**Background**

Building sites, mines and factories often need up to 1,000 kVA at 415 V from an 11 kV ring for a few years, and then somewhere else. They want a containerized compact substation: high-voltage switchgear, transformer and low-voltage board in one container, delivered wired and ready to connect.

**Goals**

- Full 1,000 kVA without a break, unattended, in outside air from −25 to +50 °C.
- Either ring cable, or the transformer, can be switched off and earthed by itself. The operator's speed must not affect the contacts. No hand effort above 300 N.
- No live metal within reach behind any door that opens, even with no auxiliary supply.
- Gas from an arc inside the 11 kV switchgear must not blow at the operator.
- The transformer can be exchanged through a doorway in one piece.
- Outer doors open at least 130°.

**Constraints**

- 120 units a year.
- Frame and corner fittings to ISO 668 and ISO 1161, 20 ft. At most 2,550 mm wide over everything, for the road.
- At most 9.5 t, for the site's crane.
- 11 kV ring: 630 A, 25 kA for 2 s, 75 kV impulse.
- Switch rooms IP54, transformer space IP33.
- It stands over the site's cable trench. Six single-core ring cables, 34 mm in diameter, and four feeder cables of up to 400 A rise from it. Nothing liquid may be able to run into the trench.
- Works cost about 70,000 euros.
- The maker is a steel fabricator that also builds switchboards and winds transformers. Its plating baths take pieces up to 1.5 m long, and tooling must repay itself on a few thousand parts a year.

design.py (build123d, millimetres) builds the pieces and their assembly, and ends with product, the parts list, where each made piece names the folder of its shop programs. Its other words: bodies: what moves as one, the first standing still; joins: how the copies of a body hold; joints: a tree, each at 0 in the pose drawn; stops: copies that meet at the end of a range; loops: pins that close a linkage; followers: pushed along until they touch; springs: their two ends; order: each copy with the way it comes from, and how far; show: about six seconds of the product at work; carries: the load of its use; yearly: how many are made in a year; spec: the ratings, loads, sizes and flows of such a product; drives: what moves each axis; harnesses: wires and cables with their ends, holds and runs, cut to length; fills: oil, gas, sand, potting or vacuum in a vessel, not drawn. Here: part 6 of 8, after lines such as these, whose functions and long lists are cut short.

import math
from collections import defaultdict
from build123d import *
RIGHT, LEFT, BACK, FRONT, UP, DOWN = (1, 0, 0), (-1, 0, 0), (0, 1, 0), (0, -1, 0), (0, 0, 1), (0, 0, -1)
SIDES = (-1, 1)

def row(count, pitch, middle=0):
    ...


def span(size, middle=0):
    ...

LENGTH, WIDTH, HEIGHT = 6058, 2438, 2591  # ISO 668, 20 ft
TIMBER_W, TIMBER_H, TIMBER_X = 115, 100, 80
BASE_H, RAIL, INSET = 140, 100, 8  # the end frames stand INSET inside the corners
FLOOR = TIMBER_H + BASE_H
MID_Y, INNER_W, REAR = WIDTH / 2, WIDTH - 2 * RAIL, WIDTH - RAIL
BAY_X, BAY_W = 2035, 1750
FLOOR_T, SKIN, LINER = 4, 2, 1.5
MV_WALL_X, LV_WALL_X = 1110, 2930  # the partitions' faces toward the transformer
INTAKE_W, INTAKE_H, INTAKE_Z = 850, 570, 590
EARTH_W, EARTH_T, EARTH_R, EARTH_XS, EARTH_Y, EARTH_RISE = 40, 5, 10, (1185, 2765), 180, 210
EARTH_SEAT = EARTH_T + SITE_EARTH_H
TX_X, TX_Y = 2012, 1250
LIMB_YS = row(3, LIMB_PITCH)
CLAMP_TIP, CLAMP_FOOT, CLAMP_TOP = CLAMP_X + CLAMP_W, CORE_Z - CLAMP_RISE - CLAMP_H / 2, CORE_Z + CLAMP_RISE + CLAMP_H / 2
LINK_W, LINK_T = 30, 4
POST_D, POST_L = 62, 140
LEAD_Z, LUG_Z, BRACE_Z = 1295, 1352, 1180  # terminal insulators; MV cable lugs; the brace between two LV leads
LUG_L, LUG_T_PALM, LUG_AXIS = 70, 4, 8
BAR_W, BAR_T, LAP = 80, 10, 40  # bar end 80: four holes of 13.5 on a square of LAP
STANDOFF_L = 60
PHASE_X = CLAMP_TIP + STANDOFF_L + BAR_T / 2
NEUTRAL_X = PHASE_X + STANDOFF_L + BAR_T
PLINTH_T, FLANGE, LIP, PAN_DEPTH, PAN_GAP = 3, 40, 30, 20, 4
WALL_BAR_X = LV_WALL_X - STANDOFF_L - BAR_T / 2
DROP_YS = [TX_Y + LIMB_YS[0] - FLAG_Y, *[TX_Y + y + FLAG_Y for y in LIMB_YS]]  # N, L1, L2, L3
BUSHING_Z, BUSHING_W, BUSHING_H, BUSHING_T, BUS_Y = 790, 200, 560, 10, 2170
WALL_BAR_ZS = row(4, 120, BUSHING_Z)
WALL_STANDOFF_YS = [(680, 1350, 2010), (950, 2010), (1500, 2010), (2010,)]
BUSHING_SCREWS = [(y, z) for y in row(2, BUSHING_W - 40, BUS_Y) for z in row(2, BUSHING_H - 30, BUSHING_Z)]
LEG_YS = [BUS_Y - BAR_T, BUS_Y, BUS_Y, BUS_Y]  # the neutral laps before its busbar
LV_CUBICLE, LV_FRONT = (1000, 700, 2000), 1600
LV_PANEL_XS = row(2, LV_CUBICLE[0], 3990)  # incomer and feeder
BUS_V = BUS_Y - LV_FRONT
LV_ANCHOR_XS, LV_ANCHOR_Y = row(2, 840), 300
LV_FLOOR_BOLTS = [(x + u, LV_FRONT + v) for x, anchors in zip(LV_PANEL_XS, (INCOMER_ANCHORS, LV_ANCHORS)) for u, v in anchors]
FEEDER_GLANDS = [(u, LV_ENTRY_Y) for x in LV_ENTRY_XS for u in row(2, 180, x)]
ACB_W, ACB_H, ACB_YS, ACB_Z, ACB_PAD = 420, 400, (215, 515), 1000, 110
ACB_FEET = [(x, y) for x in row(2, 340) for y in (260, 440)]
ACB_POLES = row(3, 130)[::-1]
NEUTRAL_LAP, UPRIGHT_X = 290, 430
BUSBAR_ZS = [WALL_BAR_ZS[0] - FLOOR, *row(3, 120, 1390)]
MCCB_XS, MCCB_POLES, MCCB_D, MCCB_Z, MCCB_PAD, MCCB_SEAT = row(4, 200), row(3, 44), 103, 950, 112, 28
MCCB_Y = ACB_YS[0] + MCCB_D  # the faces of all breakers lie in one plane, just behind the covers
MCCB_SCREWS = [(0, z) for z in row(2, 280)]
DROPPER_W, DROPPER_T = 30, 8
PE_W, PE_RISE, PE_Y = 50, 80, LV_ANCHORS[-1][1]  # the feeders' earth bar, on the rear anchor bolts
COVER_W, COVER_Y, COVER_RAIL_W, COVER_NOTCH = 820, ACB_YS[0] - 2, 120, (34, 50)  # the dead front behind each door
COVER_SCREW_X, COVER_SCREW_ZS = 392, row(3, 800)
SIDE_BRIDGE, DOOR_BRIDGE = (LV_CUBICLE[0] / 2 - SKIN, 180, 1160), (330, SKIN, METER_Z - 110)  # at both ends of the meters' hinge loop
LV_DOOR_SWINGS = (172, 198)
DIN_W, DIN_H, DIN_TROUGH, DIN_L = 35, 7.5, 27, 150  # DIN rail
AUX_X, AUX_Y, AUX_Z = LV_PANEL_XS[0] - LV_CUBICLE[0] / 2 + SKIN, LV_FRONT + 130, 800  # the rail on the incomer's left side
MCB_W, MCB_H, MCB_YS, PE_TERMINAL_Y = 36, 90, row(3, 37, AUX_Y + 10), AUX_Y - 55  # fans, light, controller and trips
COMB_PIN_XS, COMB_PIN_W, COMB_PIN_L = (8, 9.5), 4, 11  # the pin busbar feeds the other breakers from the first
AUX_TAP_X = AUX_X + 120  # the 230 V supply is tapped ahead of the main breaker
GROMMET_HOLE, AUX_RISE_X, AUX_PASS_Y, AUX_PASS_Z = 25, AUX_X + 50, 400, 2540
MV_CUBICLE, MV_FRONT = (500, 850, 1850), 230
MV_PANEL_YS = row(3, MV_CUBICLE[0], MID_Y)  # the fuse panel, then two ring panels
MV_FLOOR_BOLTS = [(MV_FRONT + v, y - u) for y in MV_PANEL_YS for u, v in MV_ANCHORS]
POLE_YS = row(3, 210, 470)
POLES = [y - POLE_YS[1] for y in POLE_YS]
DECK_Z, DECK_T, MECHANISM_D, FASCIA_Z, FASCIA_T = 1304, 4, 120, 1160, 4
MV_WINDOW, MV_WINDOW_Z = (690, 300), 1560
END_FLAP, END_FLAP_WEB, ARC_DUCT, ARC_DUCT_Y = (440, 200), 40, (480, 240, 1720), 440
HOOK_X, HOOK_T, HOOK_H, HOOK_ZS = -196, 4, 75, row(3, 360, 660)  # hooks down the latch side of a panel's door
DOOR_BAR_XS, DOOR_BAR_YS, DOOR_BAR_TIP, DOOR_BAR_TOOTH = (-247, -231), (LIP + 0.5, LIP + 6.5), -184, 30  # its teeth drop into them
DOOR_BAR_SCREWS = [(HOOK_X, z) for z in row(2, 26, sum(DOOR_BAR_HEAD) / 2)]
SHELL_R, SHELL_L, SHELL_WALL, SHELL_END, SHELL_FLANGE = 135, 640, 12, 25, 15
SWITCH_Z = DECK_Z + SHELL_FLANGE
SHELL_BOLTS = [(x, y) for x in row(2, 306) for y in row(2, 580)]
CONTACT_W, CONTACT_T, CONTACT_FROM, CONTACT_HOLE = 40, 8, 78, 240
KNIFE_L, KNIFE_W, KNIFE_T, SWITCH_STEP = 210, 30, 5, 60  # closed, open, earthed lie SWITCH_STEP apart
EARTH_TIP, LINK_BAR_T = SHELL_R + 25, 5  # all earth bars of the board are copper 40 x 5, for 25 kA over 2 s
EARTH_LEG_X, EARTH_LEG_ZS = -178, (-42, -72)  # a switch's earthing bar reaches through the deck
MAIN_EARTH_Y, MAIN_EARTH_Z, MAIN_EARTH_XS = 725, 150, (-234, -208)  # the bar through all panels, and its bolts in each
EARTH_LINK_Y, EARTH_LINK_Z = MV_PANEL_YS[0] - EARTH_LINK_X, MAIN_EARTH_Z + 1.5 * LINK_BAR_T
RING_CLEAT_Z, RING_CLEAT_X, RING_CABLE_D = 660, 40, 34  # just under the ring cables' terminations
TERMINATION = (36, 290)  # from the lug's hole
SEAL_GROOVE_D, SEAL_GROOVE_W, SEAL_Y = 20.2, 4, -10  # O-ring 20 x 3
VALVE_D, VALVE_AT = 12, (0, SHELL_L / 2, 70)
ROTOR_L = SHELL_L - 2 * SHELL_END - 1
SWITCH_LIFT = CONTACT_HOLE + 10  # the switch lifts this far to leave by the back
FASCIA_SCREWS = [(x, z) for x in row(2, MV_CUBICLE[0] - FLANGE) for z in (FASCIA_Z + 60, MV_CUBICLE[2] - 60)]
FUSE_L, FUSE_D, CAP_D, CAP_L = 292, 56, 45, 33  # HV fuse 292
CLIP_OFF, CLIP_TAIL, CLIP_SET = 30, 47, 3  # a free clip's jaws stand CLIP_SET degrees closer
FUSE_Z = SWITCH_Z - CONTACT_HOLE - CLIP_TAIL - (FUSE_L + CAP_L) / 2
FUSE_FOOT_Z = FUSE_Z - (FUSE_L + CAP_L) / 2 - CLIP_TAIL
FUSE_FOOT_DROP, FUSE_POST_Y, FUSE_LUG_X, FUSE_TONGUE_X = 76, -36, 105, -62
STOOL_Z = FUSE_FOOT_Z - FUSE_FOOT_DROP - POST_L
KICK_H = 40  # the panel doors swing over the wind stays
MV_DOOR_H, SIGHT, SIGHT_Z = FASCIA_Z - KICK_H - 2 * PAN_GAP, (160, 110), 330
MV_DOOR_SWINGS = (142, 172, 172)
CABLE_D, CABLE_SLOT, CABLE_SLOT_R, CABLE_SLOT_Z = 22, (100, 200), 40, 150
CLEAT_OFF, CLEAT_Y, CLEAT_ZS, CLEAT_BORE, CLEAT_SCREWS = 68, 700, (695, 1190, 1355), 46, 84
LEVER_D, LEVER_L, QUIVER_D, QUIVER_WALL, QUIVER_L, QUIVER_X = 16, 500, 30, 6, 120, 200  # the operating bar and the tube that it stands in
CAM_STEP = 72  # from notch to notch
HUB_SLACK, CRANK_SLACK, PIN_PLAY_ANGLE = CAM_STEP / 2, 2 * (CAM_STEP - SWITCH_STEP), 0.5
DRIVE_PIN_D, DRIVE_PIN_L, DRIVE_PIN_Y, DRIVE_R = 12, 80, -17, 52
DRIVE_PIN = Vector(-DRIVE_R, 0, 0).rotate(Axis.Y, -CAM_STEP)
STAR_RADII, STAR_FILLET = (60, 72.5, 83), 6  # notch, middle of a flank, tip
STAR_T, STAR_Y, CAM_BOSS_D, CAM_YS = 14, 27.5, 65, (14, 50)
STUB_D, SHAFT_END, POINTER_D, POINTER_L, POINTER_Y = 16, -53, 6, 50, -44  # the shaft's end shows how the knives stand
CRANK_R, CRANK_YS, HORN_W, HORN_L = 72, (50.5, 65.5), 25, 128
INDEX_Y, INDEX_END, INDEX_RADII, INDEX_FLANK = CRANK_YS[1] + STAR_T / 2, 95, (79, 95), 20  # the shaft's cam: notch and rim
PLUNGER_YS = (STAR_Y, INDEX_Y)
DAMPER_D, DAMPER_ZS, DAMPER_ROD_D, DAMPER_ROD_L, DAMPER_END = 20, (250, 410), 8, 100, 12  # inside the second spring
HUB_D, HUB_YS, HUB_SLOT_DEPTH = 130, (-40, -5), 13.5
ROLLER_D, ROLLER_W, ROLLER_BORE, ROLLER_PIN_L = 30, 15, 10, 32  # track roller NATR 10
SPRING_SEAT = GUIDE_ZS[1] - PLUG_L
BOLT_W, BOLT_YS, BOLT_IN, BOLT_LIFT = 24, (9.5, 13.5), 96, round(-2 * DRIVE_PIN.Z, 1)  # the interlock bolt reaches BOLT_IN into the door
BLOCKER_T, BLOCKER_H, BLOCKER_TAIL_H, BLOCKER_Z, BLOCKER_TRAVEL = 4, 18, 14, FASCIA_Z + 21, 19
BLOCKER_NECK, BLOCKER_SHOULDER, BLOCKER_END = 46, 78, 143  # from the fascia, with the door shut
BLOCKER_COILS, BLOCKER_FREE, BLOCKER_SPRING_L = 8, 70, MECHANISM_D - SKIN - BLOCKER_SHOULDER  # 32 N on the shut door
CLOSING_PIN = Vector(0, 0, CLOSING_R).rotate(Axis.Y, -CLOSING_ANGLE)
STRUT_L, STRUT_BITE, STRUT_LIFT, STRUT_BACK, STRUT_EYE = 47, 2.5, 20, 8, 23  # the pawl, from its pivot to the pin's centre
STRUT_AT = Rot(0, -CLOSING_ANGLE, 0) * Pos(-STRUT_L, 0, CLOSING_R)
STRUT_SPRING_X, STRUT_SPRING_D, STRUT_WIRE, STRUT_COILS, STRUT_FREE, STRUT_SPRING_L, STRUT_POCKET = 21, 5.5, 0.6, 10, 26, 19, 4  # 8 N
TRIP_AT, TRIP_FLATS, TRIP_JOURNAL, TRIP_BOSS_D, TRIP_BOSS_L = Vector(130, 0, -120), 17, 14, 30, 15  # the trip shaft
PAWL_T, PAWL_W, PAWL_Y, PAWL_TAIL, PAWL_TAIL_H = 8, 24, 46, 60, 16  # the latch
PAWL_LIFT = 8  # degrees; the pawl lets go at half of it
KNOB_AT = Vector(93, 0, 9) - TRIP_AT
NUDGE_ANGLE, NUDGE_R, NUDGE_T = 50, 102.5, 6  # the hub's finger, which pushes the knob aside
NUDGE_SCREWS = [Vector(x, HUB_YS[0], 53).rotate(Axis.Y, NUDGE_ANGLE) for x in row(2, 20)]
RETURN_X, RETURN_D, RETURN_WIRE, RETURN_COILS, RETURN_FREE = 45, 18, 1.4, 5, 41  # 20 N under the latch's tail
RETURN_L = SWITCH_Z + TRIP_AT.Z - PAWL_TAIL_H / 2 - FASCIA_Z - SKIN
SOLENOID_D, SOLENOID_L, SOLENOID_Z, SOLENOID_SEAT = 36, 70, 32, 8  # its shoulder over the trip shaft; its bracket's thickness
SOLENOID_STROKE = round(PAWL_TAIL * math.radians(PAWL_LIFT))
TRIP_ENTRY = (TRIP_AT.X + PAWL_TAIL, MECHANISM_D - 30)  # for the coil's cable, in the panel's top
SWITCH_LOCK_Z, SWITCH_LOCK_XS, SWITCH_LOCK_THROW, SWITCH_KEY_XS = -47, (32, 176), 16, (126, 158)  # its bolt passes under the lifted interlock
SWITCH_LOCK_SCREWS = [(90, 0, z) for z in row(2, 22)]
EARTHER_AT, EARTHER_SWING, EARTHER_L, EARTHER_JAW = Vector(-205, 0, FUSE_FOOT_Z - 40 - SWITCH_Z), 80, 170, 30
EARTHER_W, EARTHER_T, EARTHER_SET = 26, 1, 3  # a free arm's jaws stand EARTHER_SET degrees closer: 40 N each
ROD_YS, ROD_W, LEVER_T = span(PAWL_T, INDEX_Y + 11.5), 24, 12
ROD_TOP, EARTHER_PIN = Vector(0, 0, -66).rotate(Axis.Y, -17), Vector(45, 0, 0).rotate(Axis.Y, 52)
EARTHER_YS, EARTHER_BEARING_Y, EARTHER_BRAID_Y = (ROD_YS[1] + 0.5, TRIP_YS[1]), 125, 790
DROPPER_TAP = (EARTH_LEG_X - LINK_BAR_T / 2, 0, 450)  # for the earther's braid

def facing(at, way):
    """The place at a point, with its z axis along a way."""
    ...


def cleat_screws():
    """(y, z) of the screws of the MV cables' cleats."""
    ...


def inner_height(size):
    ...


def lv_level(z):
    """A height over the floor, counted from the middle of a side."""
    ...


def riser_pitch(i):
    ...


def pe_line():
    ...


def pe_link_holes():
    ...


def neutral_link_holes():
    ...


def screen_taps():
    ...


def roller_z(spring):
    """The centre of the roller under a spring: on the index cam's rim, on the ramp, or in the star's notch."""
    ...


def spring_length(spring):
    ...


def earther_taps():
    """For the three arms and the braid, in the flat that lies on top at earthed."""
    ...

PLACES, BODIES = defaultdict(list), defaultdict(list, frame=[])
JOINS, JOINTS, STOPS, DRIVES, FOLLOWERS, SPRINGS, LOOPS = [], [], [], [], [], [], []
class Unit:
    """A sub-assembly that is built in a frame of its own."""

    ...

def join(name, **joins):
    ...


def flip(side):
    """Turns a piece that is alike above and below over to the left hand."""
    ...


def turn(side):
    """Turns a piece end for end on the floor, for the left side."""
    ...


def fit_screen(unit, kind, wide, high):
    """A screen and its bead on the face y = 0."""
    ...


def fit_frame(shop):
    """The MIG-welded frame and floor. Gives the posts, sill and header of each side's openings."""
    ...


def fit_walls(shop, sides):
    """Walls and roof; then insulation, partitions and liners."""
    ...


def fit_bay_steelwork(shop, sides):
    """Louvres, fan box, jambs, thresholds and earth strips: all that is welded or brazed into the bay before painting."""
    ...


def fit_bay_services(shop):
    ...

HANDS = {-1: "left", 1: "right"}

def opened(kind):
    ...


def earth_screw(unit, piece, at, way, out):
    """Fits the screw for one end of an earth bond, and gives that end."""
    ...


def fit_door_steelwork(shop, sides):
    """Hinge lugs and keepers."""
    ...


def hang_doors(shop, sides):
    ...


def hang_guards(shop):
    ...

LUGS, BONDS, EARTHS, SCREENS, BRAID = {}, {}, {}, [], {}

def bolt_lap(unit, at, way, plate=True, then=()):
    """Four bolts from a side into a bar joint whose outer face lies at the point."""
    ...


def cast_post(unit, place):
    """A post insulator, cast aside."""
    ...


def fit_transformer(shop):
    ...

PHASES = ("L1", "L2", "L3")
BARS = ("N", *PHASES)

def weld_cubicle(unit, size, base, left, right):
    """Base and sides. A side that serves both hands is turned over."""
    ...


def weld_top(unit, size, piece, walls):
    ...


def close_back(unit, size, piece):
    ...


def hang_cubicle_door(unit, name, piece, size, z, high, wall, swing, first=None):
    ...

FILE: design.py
def build_lv_board(shop):
    board = shop.aside("LV board", Pos(LV_PANEL_XS[0], LV_FRONT, FLOOR))
    wide, past_rail = LV_CUBICLE[0], [(-100, 0, 0), (0, -700, 0)]
    feeder, walls = board.aside("feeder panel", Pos(wide, 0)), []
    for unit, kind, sheets, carrier, at in ((board, "Incomer", ("LV entry side", "LV side"), "Breaker shelf", Pos(0, 0, ACB_Z - ACB_H / 2)),
                                            (feeder, "Feeder", ("LV side", "LV end side"), "Feeder plate", Pos(0, MCCB_Y, MCCB_Z))):
        plinth, pair = weld_cubicle(unit, LV_CUBICLE, f"{kind} base", *sheets)
        unit.put(carrier, at, UP, 1300, weld=pair)
        upright = unit.put("Busbar upright", Pos(UPRIGHT_X, BUS_V + BAR_T / 2 + STANDOFF_L), weld=plinth)
        for side, wall in zip(SIDES, pair):
            rail = f"{HANDS[side].capitalize()} cover rail" if kind == "Incomer" else "Cover rail"
            unit.put(rail, Pos(0, COVER_Y, -lv_level(0)) * flip(side), UP, LV_CUBICLE[2], weld=wall)
        weld_top(unit, LV_CUBICLE, f"{kind} top", [*pair, upright])
        walls += pair
    join(walls[1], weld=walls[2])
    board.put("Tie bridge", Plane(SIDE_BRIDGE, BACK, LEFT).location, [(-5, 0, 0), (0, -80, 0), *past_rail], weld=walls[1])
    feeder.put("Feeder cable seal", [Pos(x, y, PLINTH_T) for x, y in FEEDER_GLANDS], [(0, 0, 40), (0, -400, 0)])

    aux = Unit(board.name, steps=board.steps)
    rail = aux.put("DIN rail", Pos(AUX_X, AUX_Y, AUX_Z), RIGHT, weld=walls[0])
    breakers = aux.put("Auxiliary breaker", [Pos(AUX_X + DIN_H, y, AUX_Z) for y in MCB_YS], RIGHT, snap=rail)
    aux.put("Pin busbar", Pos(AUX_X + DIN_H, MCB_YS[0], AUX_Z), [(0, 0, -2 * COMB_PIN_L), (100, 0, 0), (0, -300, 0)], clamp=breakers)
    aux.put("Earth terminal", Pos(AUX_X + DIN_H, PE_TERMINAL_Y, AUX_Z), RIGHT, snap=rail)
    aux.put("Grommet", Pos(AUX_RISE_X, AUX_Y, FLOOR + LV_CUBICLE[2]))

    board.put("Main breaker", Pos(0, 0, ACB_Z), FRONT, 600)
    board.fasten("Bolt M10x20", [(x, y, ACB_Z - ACB_H / 2 - PLINTH_T) for x, y in ACB_FEET], DOWN, 80)
    risers = {1: "Long riser", 2: "Middle riser", 3: "Short riser"}
    for i, x in enumerate(ACB_POLES, 1):
        for end, k in ((-1, i), (1, 4 - i)):
            board.put(risers[k], Pos(x, BUS_V - BAR_T, ACB_Z + end * (ACB_PAD + riser_pitch(k) / 2)), BACK)
            bolt_lap(board, (x, BUS_V - BAR_T / 2, ACB_Z + end * ACB_PAD), BACK, plate=False)
        board.put("Current transformer", Pos(x, BUS_V - BAR_T, ACB_Z + ACB_PAD + BAR_W), [(0, 0, 450), (0, 400, 0)])
        board.fasten("Bolt M6x30", [(x, BUS_V - BAR_T / 2 + 30, ACB_Z + ACB_PAD + BAR_W)], BACK)
    for unit in (board, feeder):
        unit.put("Standoff", [facing((UPRIGHT_X, BUS_V + BAR_T / 2, z), BACK) for z in BUSBAR_ZS], [(0, -30, 0), *past_rail])
        unit.fasten("Bolt M10x20", [(UPRIGHT_X, BUS_V + BAR_T / 2 + STANDOFF_L + PLINTH_T, z) for z in BUSBAR_ZS], BACK)
    for i, (bar, z) in enumerate(zip(BARS, BUSBAR_ZS)):
        board.put(f"Busbar {bar}", Pos(0, BUS_V, z), RIGHT, wide)
        board.fasten("Bolt M10x25", [(UPRIGHT_X, BUS_V - BAR_T / 2, z)], FRONT, 40, past_rail)
        if i:
            bolt_lap(board, (ACB_POLES[i - 1], BUS_V + BAR_T / 2, z), BACK)
    board.take(feeder, RIGHT, wide + 100)  # the feeder panel is slid on over the bars
    feeder = board.at(Pos(wide, 0))
    feeder.fasten("Bolt M10x25", [(UPRIGHT_X, BUS_V - BAR_T / 2, z) for z in BUSBAR_ZS], FRONT, 40, past_rail)
    for i, x in enumerate(MCCB_XS, 1):
        name, seat = f"feeder toggle {i}", feeder.at(Pos(x, MCCB_Y, MCCB_Z))
        pair = [seat.copy("Feeder breaker"), seat.copy("Breaker toggle", Pos(0, -85) * Rot(-15, 0, 0), name)]
        seat.step(pair, FRONT, 500)
        seat.fasten("Bolt M6x12", [(u, -3, z) for u, z in MCCB_SCREWS], FRONT)
        seat.joint(name, (0, -85, 0), RIGHT, (0, 30), holds_by=pair)
    for phase, pole, z in zip(PHASES, MCCB_POLES, BUSBAR_ZS[1:]):
        feeder.put(f"Dropper {phase}", [Pos(x + pole, 0) for x in MCCB_XS], FRONT, 600)
        ends = ((BUS_V - BAR_T / 2 - DROPPER_T, z), (MCCB_Y - MCCB_SEAT - DROPPER_T, MCCB_Z + MCCB_PAD))
        feeder.fasten("Bolt M10x20", [(x + pole, *end) for x in MCCB_XS for end in ends], FRONT)
    for unit in (board, feeder):
        close_back(unit, LV_CUBICLE, "LV back")
    return board, walls


def fit_lv_room(shop):
    """The board, and the bars that reach it from the bay."""
    seats = [(y, z) for ys, z in zip(WALL_STANDOFF_YS, WALL_BAR_ZS) for y in ys]
    for angle in (0, 180):
        shop.put("Bar trunk", Pos(LV_WALL_X + SKIN, BUS_Y, BUSHING_Z) * Rot(angle, 0, 0), RIGHT, weld="LV partition-1")
    join("Bar trunk-1", weld="Bar trunk-2")
    shop.put("Standoff", [facing((LV_WALL_X, y, z), LEFT) for y, z in seats], LEFT)
    shop.fasten("Bolt M10x20", [(LV_WALL_X + SKIN, y, z) for y, z in seats], RIGHT, 200)
    shop.put("Bushing plate", Pos(LV_WALL_X, BUS_Y, BUSHING_Z), LEFT)
    shop.fasten("Sheet screw", [(LV_WALL_X - BUSHING_T, y, z) for y, z in BUSHING_SCREWS], LEFT, 200)
    board, walls = build_lv_board(shop)
    shop.take(board, [(100, 0, 0), (0, 0, 20), (0, -2500, 0)])
    under_bar = [(LV_PANEL_XS[1] + x, LV_FRONT + PE_Y) for x in LV_ANCHOR_XS]
    past_rail = {side: [(-200 * side, 0, 0), (0, -2500, 0)] for side in SIDES}
    for side, x in zip(SIDES, LV_ANCHOR_XS):
        anchors = [at for at in LV_FLOOR_BOLTS if at[0] - x in LV_PANEL_XS and at not in under_bar]
        shop.fasten("Bolt M10x20", [(*at, FLOOR + PLINTH_T) for at in anchors], UP, 160, past_rail[side])
    toe = [LV_PANEL_XS[1] + pe_line()[-1][0], LV_FRONT + PE_Y, FLOOR + PLINTH_T]  # the bar passes between the cover's rails aslant
    shop.step([shop.copy("PE bar", Pos(LV_PANEL_XS[1], *toe[1:]))], [(0, 0, 40), (125, 0, 0), (0, -2500, 0)],
              turn={"at": toe, "axis": list(FRONT), "angle": 40})
    earth = shop.at(Pos(0, LV_FRONT + PE_Y, FLOOR))
    earth.put("PE packer", Location(), [(0, 0, 160), *past_rail[-1]])
    earth.put("PE link", Location(), [(-1300, 0, 0), (0, 0, 200), (0, -2500, 0)])
    for bolt, at in zip(("Bolt M10x30", "Bolt M10x50"), pe_link_holes()):
        earth.fasten(bolt, [Vector(at) + Vector(0, 0, BAR_T)], UP, 160, past_rail[-1])
    shop.fasten("Bolt M10x30", [(*under_bar[1], FLOOR + PLINTH_T + BAR_T)], UP, 160, past_rail[1])
    for bar, x, y, z in zip(BARS, [NEUTRAL_LAP, *ACB_POLES], LEG_YS, WALL_BAR_ZS):
        shop.put(f"Wall bar {bar}", Pos(WALL_BAR_X, y, z), LEFT, 1100)
        bolt_lap(shop, (LV_PANEL_XS[0] + x, BUS_Y - 1.5 * BAR_T, z), FRONT, then=[(0, 0, FLOOR + 200 - z), (0, -2500, 0)])
    shop.fasten("Bolt M10x25", [(WALL_BAR_X - BAR_T / 2, y, z) for y, z in seats], LEFT)
    shop.fasten("Bolt M6x12", [(AUX_TAP_X, y - BAR_T / 2, z) for y, z in zip(LEG_YS[:2], WALL_BAR_ZS)], FRONT)
    earth.put("Neutral link", Location(), LEFT)
    earth.fasten("Bolt M10x20", neutral_link_holes(), LEFT)
    earth.fasten("Bar bolt", [(EARTH_XS[1], 0, EARTH_SEAT + 2 * BAR_T)], UP)
    for x, piece in zip(LV_PANEL_XS, ("Incomer cover", "Feeder cover")):
        front = shop.at(Pos(x, LV_FRONT + COVER_Y, FLOOR - lv_level(0)))
        front.put(piece, Location(), FRONT)
        front.fasten("Sheet screw", [(side * COVER_SCREW_X, -SKIN, z) for side in SIDES for z in COVER_SCREW_ZS], FRONT)
    high = inner_height(LV_CUBICLE)
    for x, piece, wall, swing in zip(LV_PANEL_XS, ("Incomer door", "Feeder door"), walls[1::2], LV_DOOR_SWINGS):
        hang_cubicle_door(shop.at(Pos(x, LV_FRONT, FLOOR)), piece.lower(), piece, LV_CUBICLE, PLINTH_T + high / 2, high, wall, swing)


def fit_drop_bars(shop):
    """The phase bars from the rear forward, then the star bar over them, and the neutral."""
    over = [(0, 0, 200), (-100, 0, 0), (0, -2400, 0)]

    def drop(i, face):
        shop.put(f"Drop bar {BARS[i]}", Pos(TX_X, DROP_YS[i], FLOOR), over if i else FRONT, 700)
        bolt_lap(shop, (TX_X + face, DROP_YS[i], FLOOR + LEAD_Z), RIGHT, then=over)
        bolt_lap(shop, (WALL_BAR_X - 1.5 * BAR_T, DROP_YS[i], WALL_BAR_ZS[i]), LEFT, then=[(0, -120, 0), (-150, 0, 0), (0, -2400, 0)])

    for phase in (3, 2, 1):
        drop(phase, PHASE_X + 1.5 * BAR_T)
    shop.put("Star bar", Pos(TX_X + NEUTRAL_X + BAR_T, TX_Y, FLOOR + LEAD_Z), UP, 200)
    for y in LIMB_YS:
        bolt_lap(shop, (TX_X + NEUTRAL_X + 1.5 * BAR_T, TX_Y + y, FLOOR + LEAD_Z), RIGHT, then=over)
    drop(0, NEUTRAL_X + 2.5 * BAR_T)


MV_PANELS = ("fuse", "ring 1", "ring 2")


def build_switch(panel, name):
    """The three-position load switch: two cast shells, bonded gas-tight round a cast rotor."""
    switch = panel.aside(name + " housing", Pos(0, POLE_YS[1], SWITCH_Z))
    lower = switch.put("Lower switch shell", flip(-1), DOWN, overmould=switch.put("Cable contact", [Pos(0, y) * flip(-1) for y in POLES]))
    rotor = switch.aside(name, body=name)
    inserts = [rotor.put("Switch shaft", Pos(0, -ROTOR_L / 2))]
    inserts.append(rotor.put("Switch trunnion", turn(-1) * Pos(0, -ROTOR_L / 2)))
    casting = rotor.put("Switch rotor", Location(), overmould=inserts)
    for phase, y in zip(PHASES, POLES):
        pole = rotor.aside(f"{name} knives {phase}", Pos(0, y))
        pole.put("Switch knife", [turn(side) * Pos(0, CONTACT_T / 2) for side in SIDES])
        pole.put("Contact spring", Location(), UP, KNIFE_L)
        rotor.take(pole, UP)
    rotor.put("Knife key", [Pos(0, y) for y in POLES], RIGHT, 80, glue=casting)
    rotor.put("Shaft seal", facing((0, SEAL_Y - ROTOR_L / 2, 0), FRONT), FRONT)
    for end in SIDES:
        rotor.put("Switch bush", facing((0, end * (SHELL_L / 2 - SHELL_END), 0), (0, end, 0)), (0, end, 0), body="frame", glue=lower)
    switch.take(rotor, UP)
    cover = switch.aside(name + " cover")
    contacts = cover.put("Busbar contact", [Pos(0, y) for y in POLES])
    contacts += cover.put("Earth contact", [Pos(0, y) * Rot(0, -SWITCH_STEP, 0) for y in POLES])
    cover.put("Earthing bar", Location(), LEFT, braze=contacts[3:])
    upper = cover.put("Upper switch shell", Location(), DOWN, overmould=contacts, glue=lower)
    cover.put("Gas valve", facing(VALVE_AT, BACK), BACK, glue=upper)
    switch.take(cover, UP)
    return switch


def fit_trip_shaft(panel):
    """The latch on its shaft, and a finger over each fuse."""
    axis = panel.at(Pos(0, 0, SWITCH_Z) * Pos(TRIP_AT))
    gear = axis.aside("trip latch", body="trip latch")
    shaft = gear.put("Trip shaft", Location())
    latch = gear.put("Trip latch", Pos(0, PAWL_Y), FRONT, weld=shaft)
    gear.put("Trip knob", facing(KNOB_AT + Vector(0, PAWL_Y + PAWL_T / 2), FRONT), FRONT, press=latch)
    seats = [(RETURN_X, PAWL_Y, -PAWL_TAIL_H / 2 - z) for z in (RETURN_L, 0)]
    spring = gear.put("Latch spring", Pos(seats[0]), DOWN, body="frame")
    axis.take(gear, FRONT, 900)
    axis.put("Striker finger", [Pos(0, y - CONTACT_T / 2 - CLIP_OFF) for y in POLE_YS], BACK, 700, body="trip latch", glue=shaft)
    axis.joint("trip latch", (0, PAWL_Y, 0), BACK, (0, PAWL_LIFT))
    SPRINGS.append({"copy": spring, "from": ["frame", axis.point(seats[0])], "to": ["trip latch", axis.point(seats[1])]})

def fit_trip_coil(front, fascia):
    """The trip shaft's front bearing and the coil, on the back of the fascia."""
    axis = front.at(Pos(0, 0, SWITCH_Z) * Pos(TRIP_AT))
    axis.put("Trip bearing", facing((0, 0, 0), BACK), BACK, solder=fascia)
    seat = axis.at(Pos(PAWL_TAIL, PAWL_Y, SOLENOID_Z))
    seat.put("Trip coil bracket", Location(), BACK, weld=fascia)
    pair = [seat.copy("Trip coil"), seat.copy("Trip coil rod", body="trip coil")]
    seat.step(pair, UP, 60)
    seat.joint("trip coil", (0, 0, SOLENOID_L / 2), DOWN, (0, SOLENOID_STROKE), "slide")
    DRIVES.append({"joint": "trip coil", "by": pair, "rated": 150, "peak": 200, "speed": 200, "brake": False})
    FOLLOWERS.append({"joint": "trip latch", "between": ["Trip latch-1", pair[1]], "toward": -1})
    STOPS.extend({"joint": "trip latch", "at": at, "between": ["Trip knob-1", fascia]} for at in (0, PAWL_LIFT))


def fit_switch_lock(front):
    seat, at = front.at(Pos(0, 0, SWITCH_Z + SWITCH_LOCK_Z)), (SWITCH_LOCK_XS[0], sum(BOLT_YS) / 2, 0)
    pair = [seat.copy("Switch lock case"), seat.copy("Switch lock bolt", facing(at, RIGHT), "switch lock")]
    seat.step(pair, BACK, 120)
    seat.fasten("Screw M5x10", [(x, -FASCIA_T, z) for x, y, z in SWITCH_LOCK_SCREWS], FRONT)
    seat.joint("switch lock", at, LEFT, (0, SWITCH_LOCK_THROW), "slide", holds_by=pair, after={**TRIPPED, "fuse switch cam": EARTHED})


def earther_frame(panel):
    return panel.at(Pos(0, 0, SWITCH_Z) * Pos(EARTHER_AT) * Rot(0, EARTHER_SWING, 0), "fuse earther")


def fit_earther(panel):
    """The shaft with its three arms goes in from the back. Gives the braid's end on it."""
    gear = earther_frame(panel).aside("fuse earther")
    gear.put("Earther shaft", Location())
    *seats, braid = earther_taps()
    gear.put("Earther arm", [Pos(at) for at in seats])
    gear.fasten("Bolt M8x16", [(x, y, z + EARTHER_T) for x, y, z in seats], UP)
    end = earth_screw(gear, "Bolt M8x16", braid, UP, RIGHT)
    panel.take(gear, [(0, 60, 0), (30, 0, 0), (0, 900, 0)])
    panel.joint("fuse earther", EARTHER_AT + Vector(0, POLE_YS[1], SWITCH_Z), FRONT, (-20, EARTHER_SWING + 1))
    return end


def fit_earther_rod(panel, name):
    gear, drive = earther_frame(panel), panel.at(Pos(0, 0, SWITCH_Z))
    lever = gear.put("Earther lever", Pos(0, EARTHER_YS[0]), [(0, -20, 0), (0, 0, 100), (0, -200, 0)])
    gear.put("Dowel 5x30", Pos(0, EARTHER_YS[0] + LEVER_T / 2, -15), UP, 40, press=lever)
    foot = EARTHER_AT + EARTHER_PIN + Vector(0, EARTHER_YS[0])
    drive.put("Earther rod", Location(), [(-54, 0, -70), (0, 0, -50), (100, 0, 0), (0, -300, 0)], body="earther rod")
    drive.put("Shoulder pin", facing(foot, FRONT), FRONT, 150, body="fuse earther", press=lever)
    drive.joint("earther rod", ROD_TOP + Vector(0, sum(ROD_YS) / 2), BACK, on=name)
    LOOPS.append({"between": ["earther rod", "fuse earther"], "at": drive.point(foot - Vector(0, PAWL_T / 2)), "axis": drive.way(BACK)})


def fit_trip_crank(drive, name):
    """The trip cam with the pin for the earther's rod, then the crank with its pawl. Gives cam and crank."""
    rear = drive.aside("trip cam", body=name)
    cam = rear.put("Trip cam", Location())
    rear.put("Dowel 12x40", facing(ROD_TOP + Vector(0, CRANK_YS[1]), BACK), BACK, press=cam)
    drive.take(rear, FRONT)
    unit = drive.aside("trip crank", body=name)
    plate, pivot = unit.put("Trip crank", Location()), unit.at(Pos(0, PAWL_Y) * STRUT_AT)
    stop = pivot.put("Pawl stop", Location(), FRONT, weld=plate)
    seats = [(STRUT_SPRING_X, 0, STRUT_BACK - STRUT_POCKET + z) for z in (0, STRUT_SPRING_L)]
    spring = pivot.put("Pawl spring", Pos(seats[0]), [(0, 0, -6), (0, -40, 0)])
    pawl = pivot.put("Drive pawl", Location(), [(0, 0, -6), (0, -40, 0)], body="drive pawl")
    pivot.put("Shoulder pin", facing((0, CRANK_YS[0] - PAWL_Y, 0), FRONT), FRONT, press=plate)
    drive.take(unit, FRONT)
    pivot.joint("drive pawl", (0, 0, 0), FRONT, (0, STRUT_LIFT))
    STOPS.append({"joint": "drive pawl", "at": 0, "between": [pawl, stop]})
    SPRINGS.append({"copy": spring, "from": ["drive pawl", pivot.point(seats[0])], "to": [name, pivot.point(seats[1])]})
    return cam, plate


TRIPPED, EARTHED = {"trip coil": SOLENOID_STROKE}, 2 * CAM_STEP
CAM_RANGE = (-PIN_PLAY_ANGLE, EARTHED + PIN_PLAY_ANGLE)


def fit_blocker(panel, name, door):
    slide = panel.aside(name, Pos(0, 0, BLOCKER_Z), name)
    blocker = slide.put("Blocker", Location())
    seats = [(0, BLOCKER_SHOULDER + y, 0) for y in (0, BLOCKER_SPRING_L)]
    spring = slide.put("Blocker spring", facing(seats[0], BACK), BACK, body="frame")
    panel.take(slide, FRONT)
    panel.joint(name, (0, BLOCKER_SHOULDER, BLOCKER_Z), FRONT, (0, BLOCKER_TRAVEL), "slide")
    FOLLOWERS.append({"joint": name, "between": [blocker, door], "toward": 1})
    SPRINGS.append({"copy": spring, "from": [name, slide.point(seats[0])], "to": ["frame", slide.point(seats[1])]})


def fit_plunger(panel, name, cam, kind):
    """Plunger, spring and plug go in through the panel's top; on the shaft's cam, with the damper."""
    damped, slide, wheel = kind in ("Index", "Opening"), name + " plunger", name + " roller"
    axis = panel.at(Pos(0, PLUNGER_YS[damped], SWITCH_Z))
    fork = axis.aside(slide, Pos(0, 0, roller_z(kind)), slide)
    stem = fork.put("Damped plunger" if damped else "Plunger", Location())
    roller = fork.put("Track roller", facing((0, 0, 0), FRONT), DOWN, body=wheel)
    fork.put("Dowel 10x32", facing((0, ROLLER_PIN_L / 2, 0), FRONT), FRONT, press=stem)
    axis.take(fork, UP, 550)
    seats = [(0, 0, SPRING_SEAT - z) for z in (spring_length(kind), 0)]
    if damped:
        axis.step([axis.copy("Damper case"), axis.copy("Damper rod", Pos(0, 0, seats[0][2] - DAMPER_END), slide)], UP, 420)
    spring = axis.put(f"{kind} spring", Pos(seats[0]), UP, 420)
    axis.put("Damper plug" if damped else "Spring plug", Pos(seats[1]), UP, 250)
    travel = (round(INDEX_RADII[0] + ROLLER_D / 2 - roller_z(kind), 1), 0) if damped else (0, STAR_RADII[2] - STAR_RADII[0])
    axis.joint(slide, seats[0], UP, travel, "slide")
    fork.joint(wheel, (0, 0, 0), BACK)
    FOLLOWERS.append({"joint": slide, "between": [roller, cam], "toward": -1})
    SPRINGS.append({"copy": spring, "from": [slide, axis.point(seats[0])], "to": ["frame", axis.point(seats[1])]})
    return roller


def fit_mechanism(panel, name, fused):
    """The shaft's cam and crank, the star, the interlock bolt, the fascia with its sprung rollers, and the hub for the operating bar."""
    drive, star, boss, lock = panel.at(Pos(0, 0, SWITCH_Z)), name + " cam", name + " hub", name + " interlock"
    index, plate = fit_trip_crank(drive, name) if fused else [drive.put(piece, Location(), FRONT, body=name) for piece in ("Index cam", "Switch crank")]
    cam = drive.put("Closing cam" if fused else "Star cam", Location(), FRONT, body=star)
    closer = fused and drive.put("Dowel 12x40", facing(CLOSING_PIN + Vector(0, STAR_Y - STAR_T / 2), BACK), FRONT, body=star, press=cam)
    panel.put("Door bar spacer", Location(), FRONT, body=lock)
    drive.put("Interlock bolt", Location(), [(0, 0, BOLT_LIFT + 6), (0, -400, 0)], body=lock)
    panel.at(Location(), lock).fasten("Bolt M8x30", [(x, BOLT_YS[0], z) for x, z in DOOR_BAR_SCREWS], FRONT)
    front = panel.aside(name + " fascia")
    fascia, middle = front.put("Trip fascia" if fused else "Fascia", Location()), front.at(Pos(0, 0, SWITCH_Z))
    guide = middle.put("Plunger guide", Location(), BACK, weld=fascia)
    middle.put("Bar gate", Location(), FRONT, weld=fascia)
    middle.put("Cam axle", Location(), BACK, solder=fascia)
    if fused:
        fit_switch_lock(front)
        fit_trip_coil(front, fascia)
    panel.take(front, FRONT)
    panel.fasten("Sheet screw", [(x, -FASCIA_T, z) for x, z in FASCIA_SCREWS], FRONT)
    pin = drive.put("Dowel 12x50" if fused else "Dowel 12x80", facing(DRIVE_PIN + Vector(0, DRIVE_PIN_Y), BACK), FRONT, body=star, press=cam)
    roller = fit_plunger(panel, name, cam, "Closing" if fused else "Toggle")
    hub = drive.put("Trip hub" if fused else "Switch hub", Location(), FRONT, body=boss)
    if fused:
        drive.put("Hub finger", Location(), FRONT, body=boss)
        drive.at(Pos(0, -NUDGE_T), boss).fasten("Bolt M6x12", NUDGE_SCREWS, FRONT)
    drive.put("Dowel 6x50", Pos(0, POINTER_Y, -STUB_D / 2), UP, 40, body=name, press=f"Switch shaft-{len(PLACES['Cam axle'])}")

    drive.joint(star, (0, STAR_Y, 0), BACK, CAM_RANGE, holds_by=[roller, cam], after=fused and TRIPPED)
    drive.joint(boss, (0, sum(HUB_YS) / 2, 0), BACK)
    drive.joint(name, (0, POLE_YS[1], 0), BACK, (0, 2 * SWITCH_STEP))
    drive.joint(lock, (0, sum(BOLT_YS) / 2, 0), UP, span(BOLT_LIFT + 0.4, BOLT_LIFT / 2), "slide")
    LOOPS.append({"between": [lock, star], "type": "slot", "at": drive.point(DRIVE_PIN + Vector(0, sum(BOLT_YS) / 2)), "axis": drive.way(BACK),
                  "along": drive.way(RIGHT)})
    STOPS.extend({"joint": name, "at": at, "between": [plate, guide]} for at in (0, 2 * SWITCH_STEP))
    STOPS.extend({"joint": star, "at": at, "between": [pin, fascia]} for at in CAM_RANGE)
    FOLLOWERS.extend({"joint": joint, "between": pair, "pushed": True} for joint, pair in ((boss, [hub, pin]), (name, [plate, closer or pin])))
    if fused:
        FOLLOWERS.append({"joint": "drive pawl", "between": ["Drive pawl-1", "Trip latch-1"], "toward": -1})
    fit_plunger(panel, name + " index", index, "Opening" if fused else "Index")


def fit_fuses(panel):
    out = [(-120, 0, 0), (0, 1000, 0)]
    for i, y in enumerate(POLE_YS, 1):
        pole = panel.at(Pos(0, y))
        pole.take(cast_post(pole, Pos(0, FUSE_POST_Y, STOOL_Z)), BACK, 700)
        pole.fasten("Bolt M10x20", [(0, FUSE_POST_Y, STOOL_Z - PLINTH_T)], DOWN)
        pole.put("Fuse foot", Pos(0, 0, FUSE_FOOT_Z), BACK, 700)
        pole.fasten("Bolt M10x25", [(0, FUSE_POST_Y, STOOL_Z + POST_L + CONTACT_T)], UP, 30, out)
        link = pole.aside(f"fuse {i}", Pos(0, -CONTACT_T / 2, FUSE_Z))
        link.put("Fuse", Pos(0, -CLIP_OFF))
        for end in SIDES:
            link.put("Fuse clip", flip(end) * Pos(0, 0, (FUSE_L + CAP_L) / 2), (0, 0, end))
        pole.take(link, out)
        pole.bolt(12, 25, [(0, -CONTACT_T / 2 - LINER, z) for z in (FUSE_FOOT_Z, SWITCH_Z - CONTACT_HOLE)], FRONT, CONTACT_T + LINER, out)
        palm = Plane((FUSE_LUG_X, CONTACT_T / 2, FUSE_FOOT_Z), DOWN, BACK).location
        lug = pole.put("Cable lug", palm, BACK)
        pole.put("Cable termination", palm * Pos(0, 0, LUG_AXIS), DOWN, 60, glue=lug)
        pole.bolt(12, 25, [(FUSE_LUG_X, CONTACT_T / 2 + LUG_T_PALM, FUSE_FOOT_Z)], BACK, CONTACT_T + LUG_T_PALM, [(0, 0, 100), (0, 1000, 0)])


def fit_board_earth(board, panels):
    """The main earth bar, a dropper to it from each switch, and the screws for the screens of the transformer's cables."""
    bar, out = board.at(Pos(0, MAIN_EARTH_Y, MAIN_EARTH_Z)), [(0, 60, 0), (40, 0, 0), (0, 1000, 0)]
    bar.put("Main earth bar", Location(), LEFT, 1400)
    for panel in panels:
        line = panel.at(Pos(0, MAIN_EARTH_Y))
        line.put("Earth dropper", Location(), out)
        line.bolt(10, 25, [(EARTH_LEG_X + LINK_BAR_T / 2, 0, SWITCH_Z + z) for z in EARTH_LEG_ZS], RIGHT, 2 * LINK_BAR_T, out[-1:])
        line.fasten("Bolt M10x20", [(x, 0, MAIN_EARTH_Z + 2 * LINK_BAR_T) for x in MAIN_EARTH_XS], UP, 40, out)
    SCREENS.extend(earth_screw(bar, "Bolt M8x16", at, UP, BACK) for at in screen_taps())


def build_mv_board(shop):
    board = shop.aside("MV board", Pos(MV_FRONT, MID_Y, FLOOR) * Rot(0, 0, -90))
    panels, walls = [board.at(Pos(MID_Y - y, 0)) for y in MV_PANEL_YS], []
    for panel, label in zip(panels, MV_PANELS):
        left = "MV end left" if label == MV_PANELS[-1] else "MV side left"
        base, right = ("Fuse panel base", "MV end right") if label == "fuse" else ("Ring panel base", "MV side right")
        plinth, pair = weld_cubicle(panel, MV_CUBICLE, base, left, right)
        panel.put("Earth lug", Pos(0, MAIN_EARTH_Y, MAIN_EARTH_Z), RIGHT, 100, weld=pair[0])
        panel.put("Door bar guide", Pos(SKIN + 10 - MV_CUBICLE[0] / 2, DOOR_BAR_YS[1] + 3.5, HOOK_ZS[1]), UP, 1700, weld=pair[0])
        if label == "fuse":
            panel.put("Fuse stool", Pos(0, POLE_YS[1] + FUSE_POST_Y, STOOL_Z), weld=plinth)
            panel.put("Earther bracket", Pos(EARTHER_AT + Vector(0, EARTHER_BEARING_Y, SWITCH_Z)), UP, 1400, weld=pair[0])
        else:
            panel.put("Ring cable seal", [Pos(0, y, PLINTH_T) for y in POLE_YS])
            rail = panel.at(Pos(0, POLE_YS[1], RING_CLEAT_Z))
            rail.put("Cleat rail", Location(), UP, 1300, weld=pair[1])
            rail.put("Ring cable cleat", [Pos(0, y) for y in POLES], UP, 1300)
            rail.fasten("Bolt M10x20", [(RING_CLEAT_X + DECK_T, y, 0) for y in POLES], RIGHT)
        panel.put("Switch deck", Pos(0, POLE_YS[1], DECK_Z), UP, 700, weld=pair)
        panel.put("Trip wall" if label == "fuse" else "Mechanism wall", Location(), UP, 800, weld=pair)
        weld_top(panel, MV_CUBICLE, "Fuse panel top" if label == "fuse" else "MV top", pair)
        if walls:
            join(pair[1], weld=walls[-1][0])
        walls.append(pair)
    fit_trip_shaft(panels[0])
    BRAID["earther"] = fit_earther(panels[0])
    for panel, label in zip(panels, MV_PANELS):
        panel.take(build_switch(panel, label + " switch"), [(0, 0, SWITCH_LIFT), (0, 1000, 0)])
        panel.fasten("Bolt M8x40", [(x, POLE_YS[1] + y, SWITCH_Z + SHELL_FLANGE) for x, y in SHELL_BOLTS], UP, 200)
    fit_board_earth(board, panels)
    BRAID["dropper"] = earth_screw(panels[0].at(Pos(0, MAIN_EARTH_Y)), "Bolt M8x16", DROPPER_TAP, RIGHT, BACK)
    for y in POLE_YS:
        board.put("MV busbar", Pos(0, y + CONTACT_T / 2, SWITCH_Z + CONTACT_HOLE), RIGHT, 1400)
        board.bolt(12, 30, [(x, y + 1.5 * CONTACT_T, SWITCH_Z + CONTACT_HOLE) for x in row(3, MV_CUBICLE[0])], BACK, 2 * CONTACT_T,
                   [(0, 0, 100), (0, 1000, 0)])
    board.put("MV window cover", Pos((3 * MV_CUBICLE[0] + SKIN) / 2, POLE_YS[1], MV_WINDOW_Z), RIGHT, weld=walls[0][1])
    end = board.at(Pos(-1.5 * MV_CUBICLE[0], ARC_DUCT_Y))
    duct = end.put("Arc duct", Location(), LEFT, weld=walls[-1][0])
    end.put("Arc duct lid", Pos(-ARC_DUCT[1] / 2, 0, ARC_DUCT[2] + PLINTH_T / 2), weld=[duct, walls[-1][0]])
    fit_fuses(panels[0])
    for panel, label in zip(panels, MV_PANELS):
        close_back(panel, MV_CUBICLE, "Fuse panel back" if label == "fuse" else "Ring panel back")
    panels[0].put("Slot grommet", Pos(FUSE_LUG_X, MV_CUBICLE[1], CABLE_SLOT_Z) * Rot(0, 0, 90), BACK)
    panels[0].put("Small grommet", Pos(*TRIP_ENTRY, MV_CUBICLE[2]))
    return board, walls


def fit_mv_room(shop):
    shop.put("Slot grommet", Pos(MV_WALL_X, MV_PANEL_YS[0] - FUSE_LUG_X, FLOOR + CABLE_SLOT_Z), RIGHT)
    board, walls = build_mv_board(shop)
    shop.take(board, [(0, 0, 20), (-1300, 0, 0)])
    shop.fasten("Bolt M10x20", [(x, y, FLOOR + PLINTH_T) for x, y in MV_FLOOR_BOLTS], UP, 80, [(-1300, 0, 0)])
    link = shop.at(Pos(0, EARTH_LINK_Y, FLOOR))
    link.put("MV earth link", Location(), RIGHT)
    link.bolt(12, 25, [(MV_FRONT + MAIN_EARTH_Y, 0, EARTH_LINK_Z + LINK_BAR_T / 2)], UP, 2 * LINK_BAR_T, [(-1300, 0, 0)])
    link.fasten("Bolt M12x16", [(EARTH_XS[0], 0, EARTH_SEAT + LINK_BAR_T)], UP, 100, [(300, 0, 0), (0, -1200, 0)])
    for i, (y, label, pair, swing) in enumerate(zip(MV_PANEL_YS, MV_PANELS, walls, MV_DOOR_SWINGS), 1):
        panel = shop.at(Pos(MV_FRONT, y, FLOOR) * Rot(0, 0, -90))
        if label == "fuse":
            fit_earther_rod(panel, label + " switch")
        panel.put("Door bar", Location(), [(0, 0, -95), (60, 0, 0), (0, -300, 0)], body=label + " switch interlock")
        fit_blocker(panel, label + " blocker", f"MV panel door-{i}")
        hang_cubicle_door(panel, label + " panel door", "MV panel door", MV_CUBICLE, (FASCIA_Z + KICK_H) / 2, MV_DOOR_H, pair[1], swing,
                          {**opened("MV"), **(TRIPPED if label == "fuse" else {}), label + " switch cam": EARTHED})
        fit_mechanism(panel, label + " switch", label == "fuse")
    stand = Pos(QUIVER_X, RAIL + LINER + QUIVER_D / 2, FLOOR)
    shop.put("Bar holder", stand, [(0, 200, 20), (-400, 0, 0)], weld=["MV liner-1", "MV floor-1"])
    shop.put("Operating bar", stand, [(0, 0, QUIVER_L + 20), (0, 200, 0), (-400, 0, 0)], rests="MV floor-1")
    shop.put("Cable cleat", [Pos(MV_WALL_X + CLEAT_OFF, CLEAT_Y, z) for z in CLEAT_ZS], RIGHT)
    shop.fasten("Sheet screw", [(MV_WALL_X + 2, y, z) for y, z in cleat_screws()], RIGHT, 200)


def build_substation():
    shop = Unit("substation")
    sides = fit_frame(shop)
    fit_walls(shop, sides)
    fit_bay_steelwork(shop, sides)
    fit_door_steelwork(shop, sides)
    for x, feet in ((TIMBER_X, ("Foot corner A-1", "Foot corner B-2")), (LENGTH - TIMBER_X, ("Foot corner B-1", "Foot corner A-2"))):
        timber = shop.put("Timber", Pos(x, MID_Y), DOWN)
        for foot in feet:
            join(foot, rests=timber)
    fit_screen(shop.at(Pos(BAY_X, REAR - LINER, INTAKE_Z) * turn(-1)), "Rear", INTAKE_W, INTAKE_H)
    fit_bay_services(shop)
    fit_mv_room(shop)
    fit_lv_room(shop)
    fit_transformer(shop)
    fit_drop_bars(shop)
    hang_guards(shop)
    hang_doors(shop, sides)
    return shop.steps


# ---------------------------------------------------------------- wiring
# 11 kV, 52.5 A: fuse panel to the transformer's risers, by "MV cables".
# 415 V, 1391 A: transformer to main breaker and feeder breakers, by the bars.
# 230 V: from bars L1 and N to three 6 A breakers ("Auxiliary feed"): one for the fans, one for the light, and one for the controller
# and its trips alone ("Auxiliary supply"). The guards' key lock needs no supply.
# The light switch feeds the bay's lamp (0.1 A, by "Lamp"); the LV room's lamp (0.05 A) has its own sensor and hangs on "Auxiliary supply".
# The controller reads the coils' heat ("Probes", "Probe cable") and the guards ("Guard switches"), switches six coil fans (0.3 A each, by
# "Coil fans") and two exhaust fans (0.8 A each, by "Exhaust fans"), and, when a coil is too hot or a guard opens, fires the
# fused switch's trip coil (1.1 A for a moment, by "Guard switches") and the main breaker's (by "Auxiliary supply").
# Earth: copper bars join the MV board, the star point and the feeders' earth bar to the earth strips. Leads earth the skid, the MV cables'
# screens (at the fuse end) and the fuse earther; a bond crosses the hinges of each guard and switch-room door.
# The site's ring and feeder cables are not part of the unit: they come up through the membrane grommets in the cubicles' bases.
# 5 A: from the current transformers to the ammeters, by "Meters".
FREE_LENGTHS = {
    # MV cables
    "c1 c2": 510, "c2 c3": 165, "c3 fork": 95, "fuseL1 c1": 1050, "fork sleeveL1": 295, "sleeveL1 coilL1": 855, "fuseL2 c1": 945,
    "fork sleeveL2": 450, "sleeveL2 coilL2": 910, "fuseL3 c1": 880, "fork sleeveL3": 665, "sleeveL3 coilL3": 1105,
    # auxiliary feed and supply
    "tapN feed1": 270, "tapL feed1": 395, "feed1 feed2": 145, "feed2 breakers": 345,
    "fansout climb1": 115, "lightout climb1": 115, "controlout climb1": 125, "pe climb1": 145, "trip notch1": 335, "notch1 climb3": 475,
    "climb1 climb2": 370, "climb2 climb3": 370, "climb3 climb4": 370,
    "climb4 incomer": 182, "incomer over1": 488, "over1 over2": 330, "over2 over3": 330, "over3 over4": 330,
    "over3 roomlamp": 280, "over4 partition": 318, "partition drop1": 270, "drop1 drop2": 180, "drop2 mains": 310, "drop2 switchin": 290,
    # lamp
    "switchout light1": 165, "light1 light2": 350, "light2 across1": 304, "across1 across2": 260, "across2 lamp": 434,
    # exhaust fans
    "upper rise1": 250, "rise1 rise2": 350, "rise2 roof1": 304, "roof1 box1": 809, "box1 exhaust2": 259, "box1 box2": 410, "box2 exhaust1": 275,
    # coil fans
    "lower fall1": 259, "fall1 fall2": 370, "fall2 fall3": 370, "fall3 floor1": 386, "floor1 floor2": 400, "floor2 floor3": 400,
    "floor3 floor4": 400, "floor4 rear1": 569, "rear1 rear2": 450, "rear2 rear3": 450, "rear3 leftfork": 329, "leftfork leftback1": 230,
    "leftback1 lefttee": 310, "lefttee leftfore1": 510, "leftfore1 fan1": 270, "lefttee fan2": 255, "leftfork fan3": 280, "rear1 rightfork": 299,
    "rightfork rightback1": 230, "rightback1 righttee": 310, "righttee rightfore1": 510, "rightfore1 fan4": 265, "righttee fan5": 255,
    "rightfork fan6": 280,
    # guard switches and trip coil
    "limit1 lintel1": 146, "lintel1 joined1": 300, "limit2 joined1": 146, "joined1 header1": 225, "header1 header2": 230, "header2 jamb1": 268,
    "jamb1 jamb2": 320, "jamb2 jamb3": 320, "jamb3 guards": 316, "lintel1 bay1": 305, "bay1 bay2": 300, "bay2 turn1": 401, "turn1 bulkhead": 306,
    "bulkhead room1": 246, "room1 room2": 400, "room2 panel": 625, "panel chamber1": 246, "chamber1 chamber2": 210, "chamber2 tripcoil": 210,
    # probes
    "probes clamp1": 180, "clamp1 clamp2": 280, "clamp2 clamp3": 280, "clamp3 clamp4": 280, "clamp4 clamp5": 280, "clamp1 tipL1": 321,
    "clamp3 tipL2": 321, "clamp5 tipL3": 321, "probebox bar1": 365, "bar1 bar2": 100, "bar2 bar3": 100, "bar3 inputs": 330,
    # meters
    "ct1 flank1": 395, "ct2 flank1": 540, "ct3 flank1": 690, "flank1 flank2": 130, "flank2 flank3": 135, "flank3 sidetie": 135,
    "sidetie doortie": 510, "doortie leaf3": 90, "leaf3 leaf2": 180, "leaf2 leaf1": 180, "leaf1 meter1": 125, "leaf2 meter2": 125,
    "leaf3 meter3": 120,
    # earth leads
    "skid stud": 725, "screenL1 earthL1": 1155, "screenL2 earthL2": 845, "screenL3 earthL3": 535, "earther dropper": 195,
}
BOND_LENGTHS = {"door": 470, "guard": 260}
PT100_CORES, MAINS_CORES, CONTROL_CORES = ("white", "red", "red"), ("brown", "blue"), ("brown", "black")


def run(*via, **more):
    """A run through ends, holds and points, with the free length after each end or hold."""
    names, out = [v for v in via if isinstance(v, str)], []
    for v in via:
        out.append(v)
        if v in names[:-1]:
            out.append(FREE_LENGTHS.get(f"{v} {names[names.index(v) + 1]}", 0))
    return {"via": out, **more}


def mv_cables():
    """Three single-core cables from the fuses, through the partition, up its cleats and over to the risers."""
    lug_x, lug_y, wall = TX_X - CLAMP_TIP - POST_L - LINK_T - LUG_AXIS, MV_PANEL_YS[0] - FUSE_LUG_X, MV_WALL_X + CLEAT_OFF
    holds = {f"c{i}": {"by": f"Cable cleat-{i}", "at": [wall, CLEAT_Y, z], "along": UP} for i, z in enumerate(CLEAT_ZS, 1)}
    holds["fork"] = {"at": [wall, CLEAT_Y, 1450], "along": UP}
    ends, cables = {}, []
    runs = [run("c1", "c2", "c3", "fork")]
    for i, (phase, pole, limb) in enumerate(zip(PHASES, POLE_YS, LIMB_YS)):
        fuse, coil, sleeve = f"fuse{phase}", f"coil{phase}", f"sleeve{phase}"
        x, y = MV_FRONT + pole + CONTACT_T / 2 + LUG_AXIS, TX_Y + limb
        ends[fuse] = {"on": f"Fuse foot-{i + 1}", "drawn": f"Cable termination-{i + 1}", "by": "ring M12",
                      "at": [x, lug_y, FLOOR + FUSE_FOOT_Z - TERMINATION[1]], "out": DOWN}
        ends[coil] = {"on": f"MV riser {phase}-1", "drawn": f"Cable lug-{i + 4}", "by": "ring M12", "at": [lug_x, y, FLOOR + LUG_Z + LUG_L],
                      "out": UP}
        holds[sleeve] = {"at": [1200 + 40 * i, CLEAT_Y + 260 * i, 1740 + 30 * i], "along": [0.25, 0.9 * i, 1]}
        slot = [MV_WALL_X - 20, lug_y + 25 - 15 * i, 390 - 40 * i]  # each takes a sweep of its own, and they meet only at the lowest cleat
        runs += [run(fuse, [x, lug_y, 480], [(x + slot[0]) / 2, slot[1], 330], slot, [wall, CLEAT_Y - 20, 480], "c1"), run("fork", sleeve),
                 run(sleeve, [1290, y - 140 * i, 1950], [1440, y - 30 * i, 2010], [1590, y, 1890], coil, cover="red shrink")]
        cables.append({"kind": "1x50 screened fine-stranded EPR 12 kV cable", "d": CABLE_D, "from": fuse, "to": coil,
                       "cores": [[f"MV {phase}", "1", "1", "black", 52.5]]})
    return {"name": "MV cables", "after": "@transformer", "ends": ends, "holds": holds, "runs": runs, "cables": cables}


def screen_tail(i):
    """A cable's screen wires, from the foot of its termination round the stool to the main earth bar."""
    phase, y, z = PHASES[i], MV_PANEL_YS[0] - FUSE_LUG_X, FLOOR + FUSE_FOOT_Z - TERMINATION[1] + 15
    start, end, x, screw = f"screen{phase}", f"earth{phase}", MV_FRONT + POLE_YS[i] + CONTACT_T / 2 + LUG_AXIS, SCREENS[i]
    ends = {start: {"on": f"Cable termination-{i + 1}", "by": "lead", "at": [x, y - 17, z], "out": FRONT}, end: screw}
    side, rear = y - 110 + 20 * i, MV_FRONT + MV_CUBICLE[1] - 30
    points = [[x + 50, side, z], [rear - 40, side, z + 40 - 30 * i], [rear, y + 40, z + 10 - 40 * i], [rear, screw["at"][1], z - 110]]
    return {"name": f"Screen of {phase}", "after": screw["on"], "ends": ends, "runs": [run(start, *points, end)],
            "wires": [["PE", f"{start}.1", f"{end}.1", "16 mm2 flex green-yellow"]]}


def earther_braid():
    return {"name": "Earther braid", "after": BRAID["dropper"]["on"], "ends": BRAID, "runs": [run("earther", "dropper")],
            "wires": [["PE", "earther.1", "dropper.1", "16 mm2 flex green-yellow"]]}


def looped_cables(live, source, rows, amps):
    """A three-core cable to each row of loads, looped on from one load's terminals to the next."""
    cables, cores = [], ((live, "brown", amps), ("N", "blue", amps), ("PE", "green-yellow", 0))
    for i, loads in enumerate(rows):
        for passed, (start, load) in enumerate(zip([source, *loads], loads)):
            first, fed = 0 if passed else 3 * i, len(loads) - passed
            cables.append({"kind": "3G0.75 cable", "d": 5.7, "from": start, "to": load,
                           "cores": [[net, str(first + pin), str(pin), colour, round(fed * each, 1)]
                                     for pin, (net, colour, each) in enumerate(cores, 1)]})
    return cables


def clipped(holds, name, on, points, way, **more):
    """Adds a row of self-adhesive clips to the holds, and gives their names."""
    names = [f"{name}{i + 1}" for i in range(len(points))]
    holds.update({clip: {"by": "tape", "on": on, "at": at, "along": way, **more} for clip, at in zip(names, points)})
    return names


def gripped(holds, name, piece, number, way):
    """Adds a grommet to the holds, and gives its name."""
    holds[name] = {"by": f"{piece}-{number}", "at": [round(v, 3) for v in (PLACES[piece][number - 1] * Pos(0, 0, -SKIN)).position], "along": way}
    return name


def twin_cable(start, end, nets, colours, amps, first=1, size=0.75):
    """A two-core cable from two neighbouring pins to the pins 1 and 2 of its load."""
    return {"kind": f"2x{size} cable", "d": {0.75: 5.6, 1.5: 6.6}[size], "from": start, "to": end,
            "cores": [[net, str(first + i), str(1 + i), colour, amps] for i, (net, colour) in enumerate(zip(nets, colours))]}
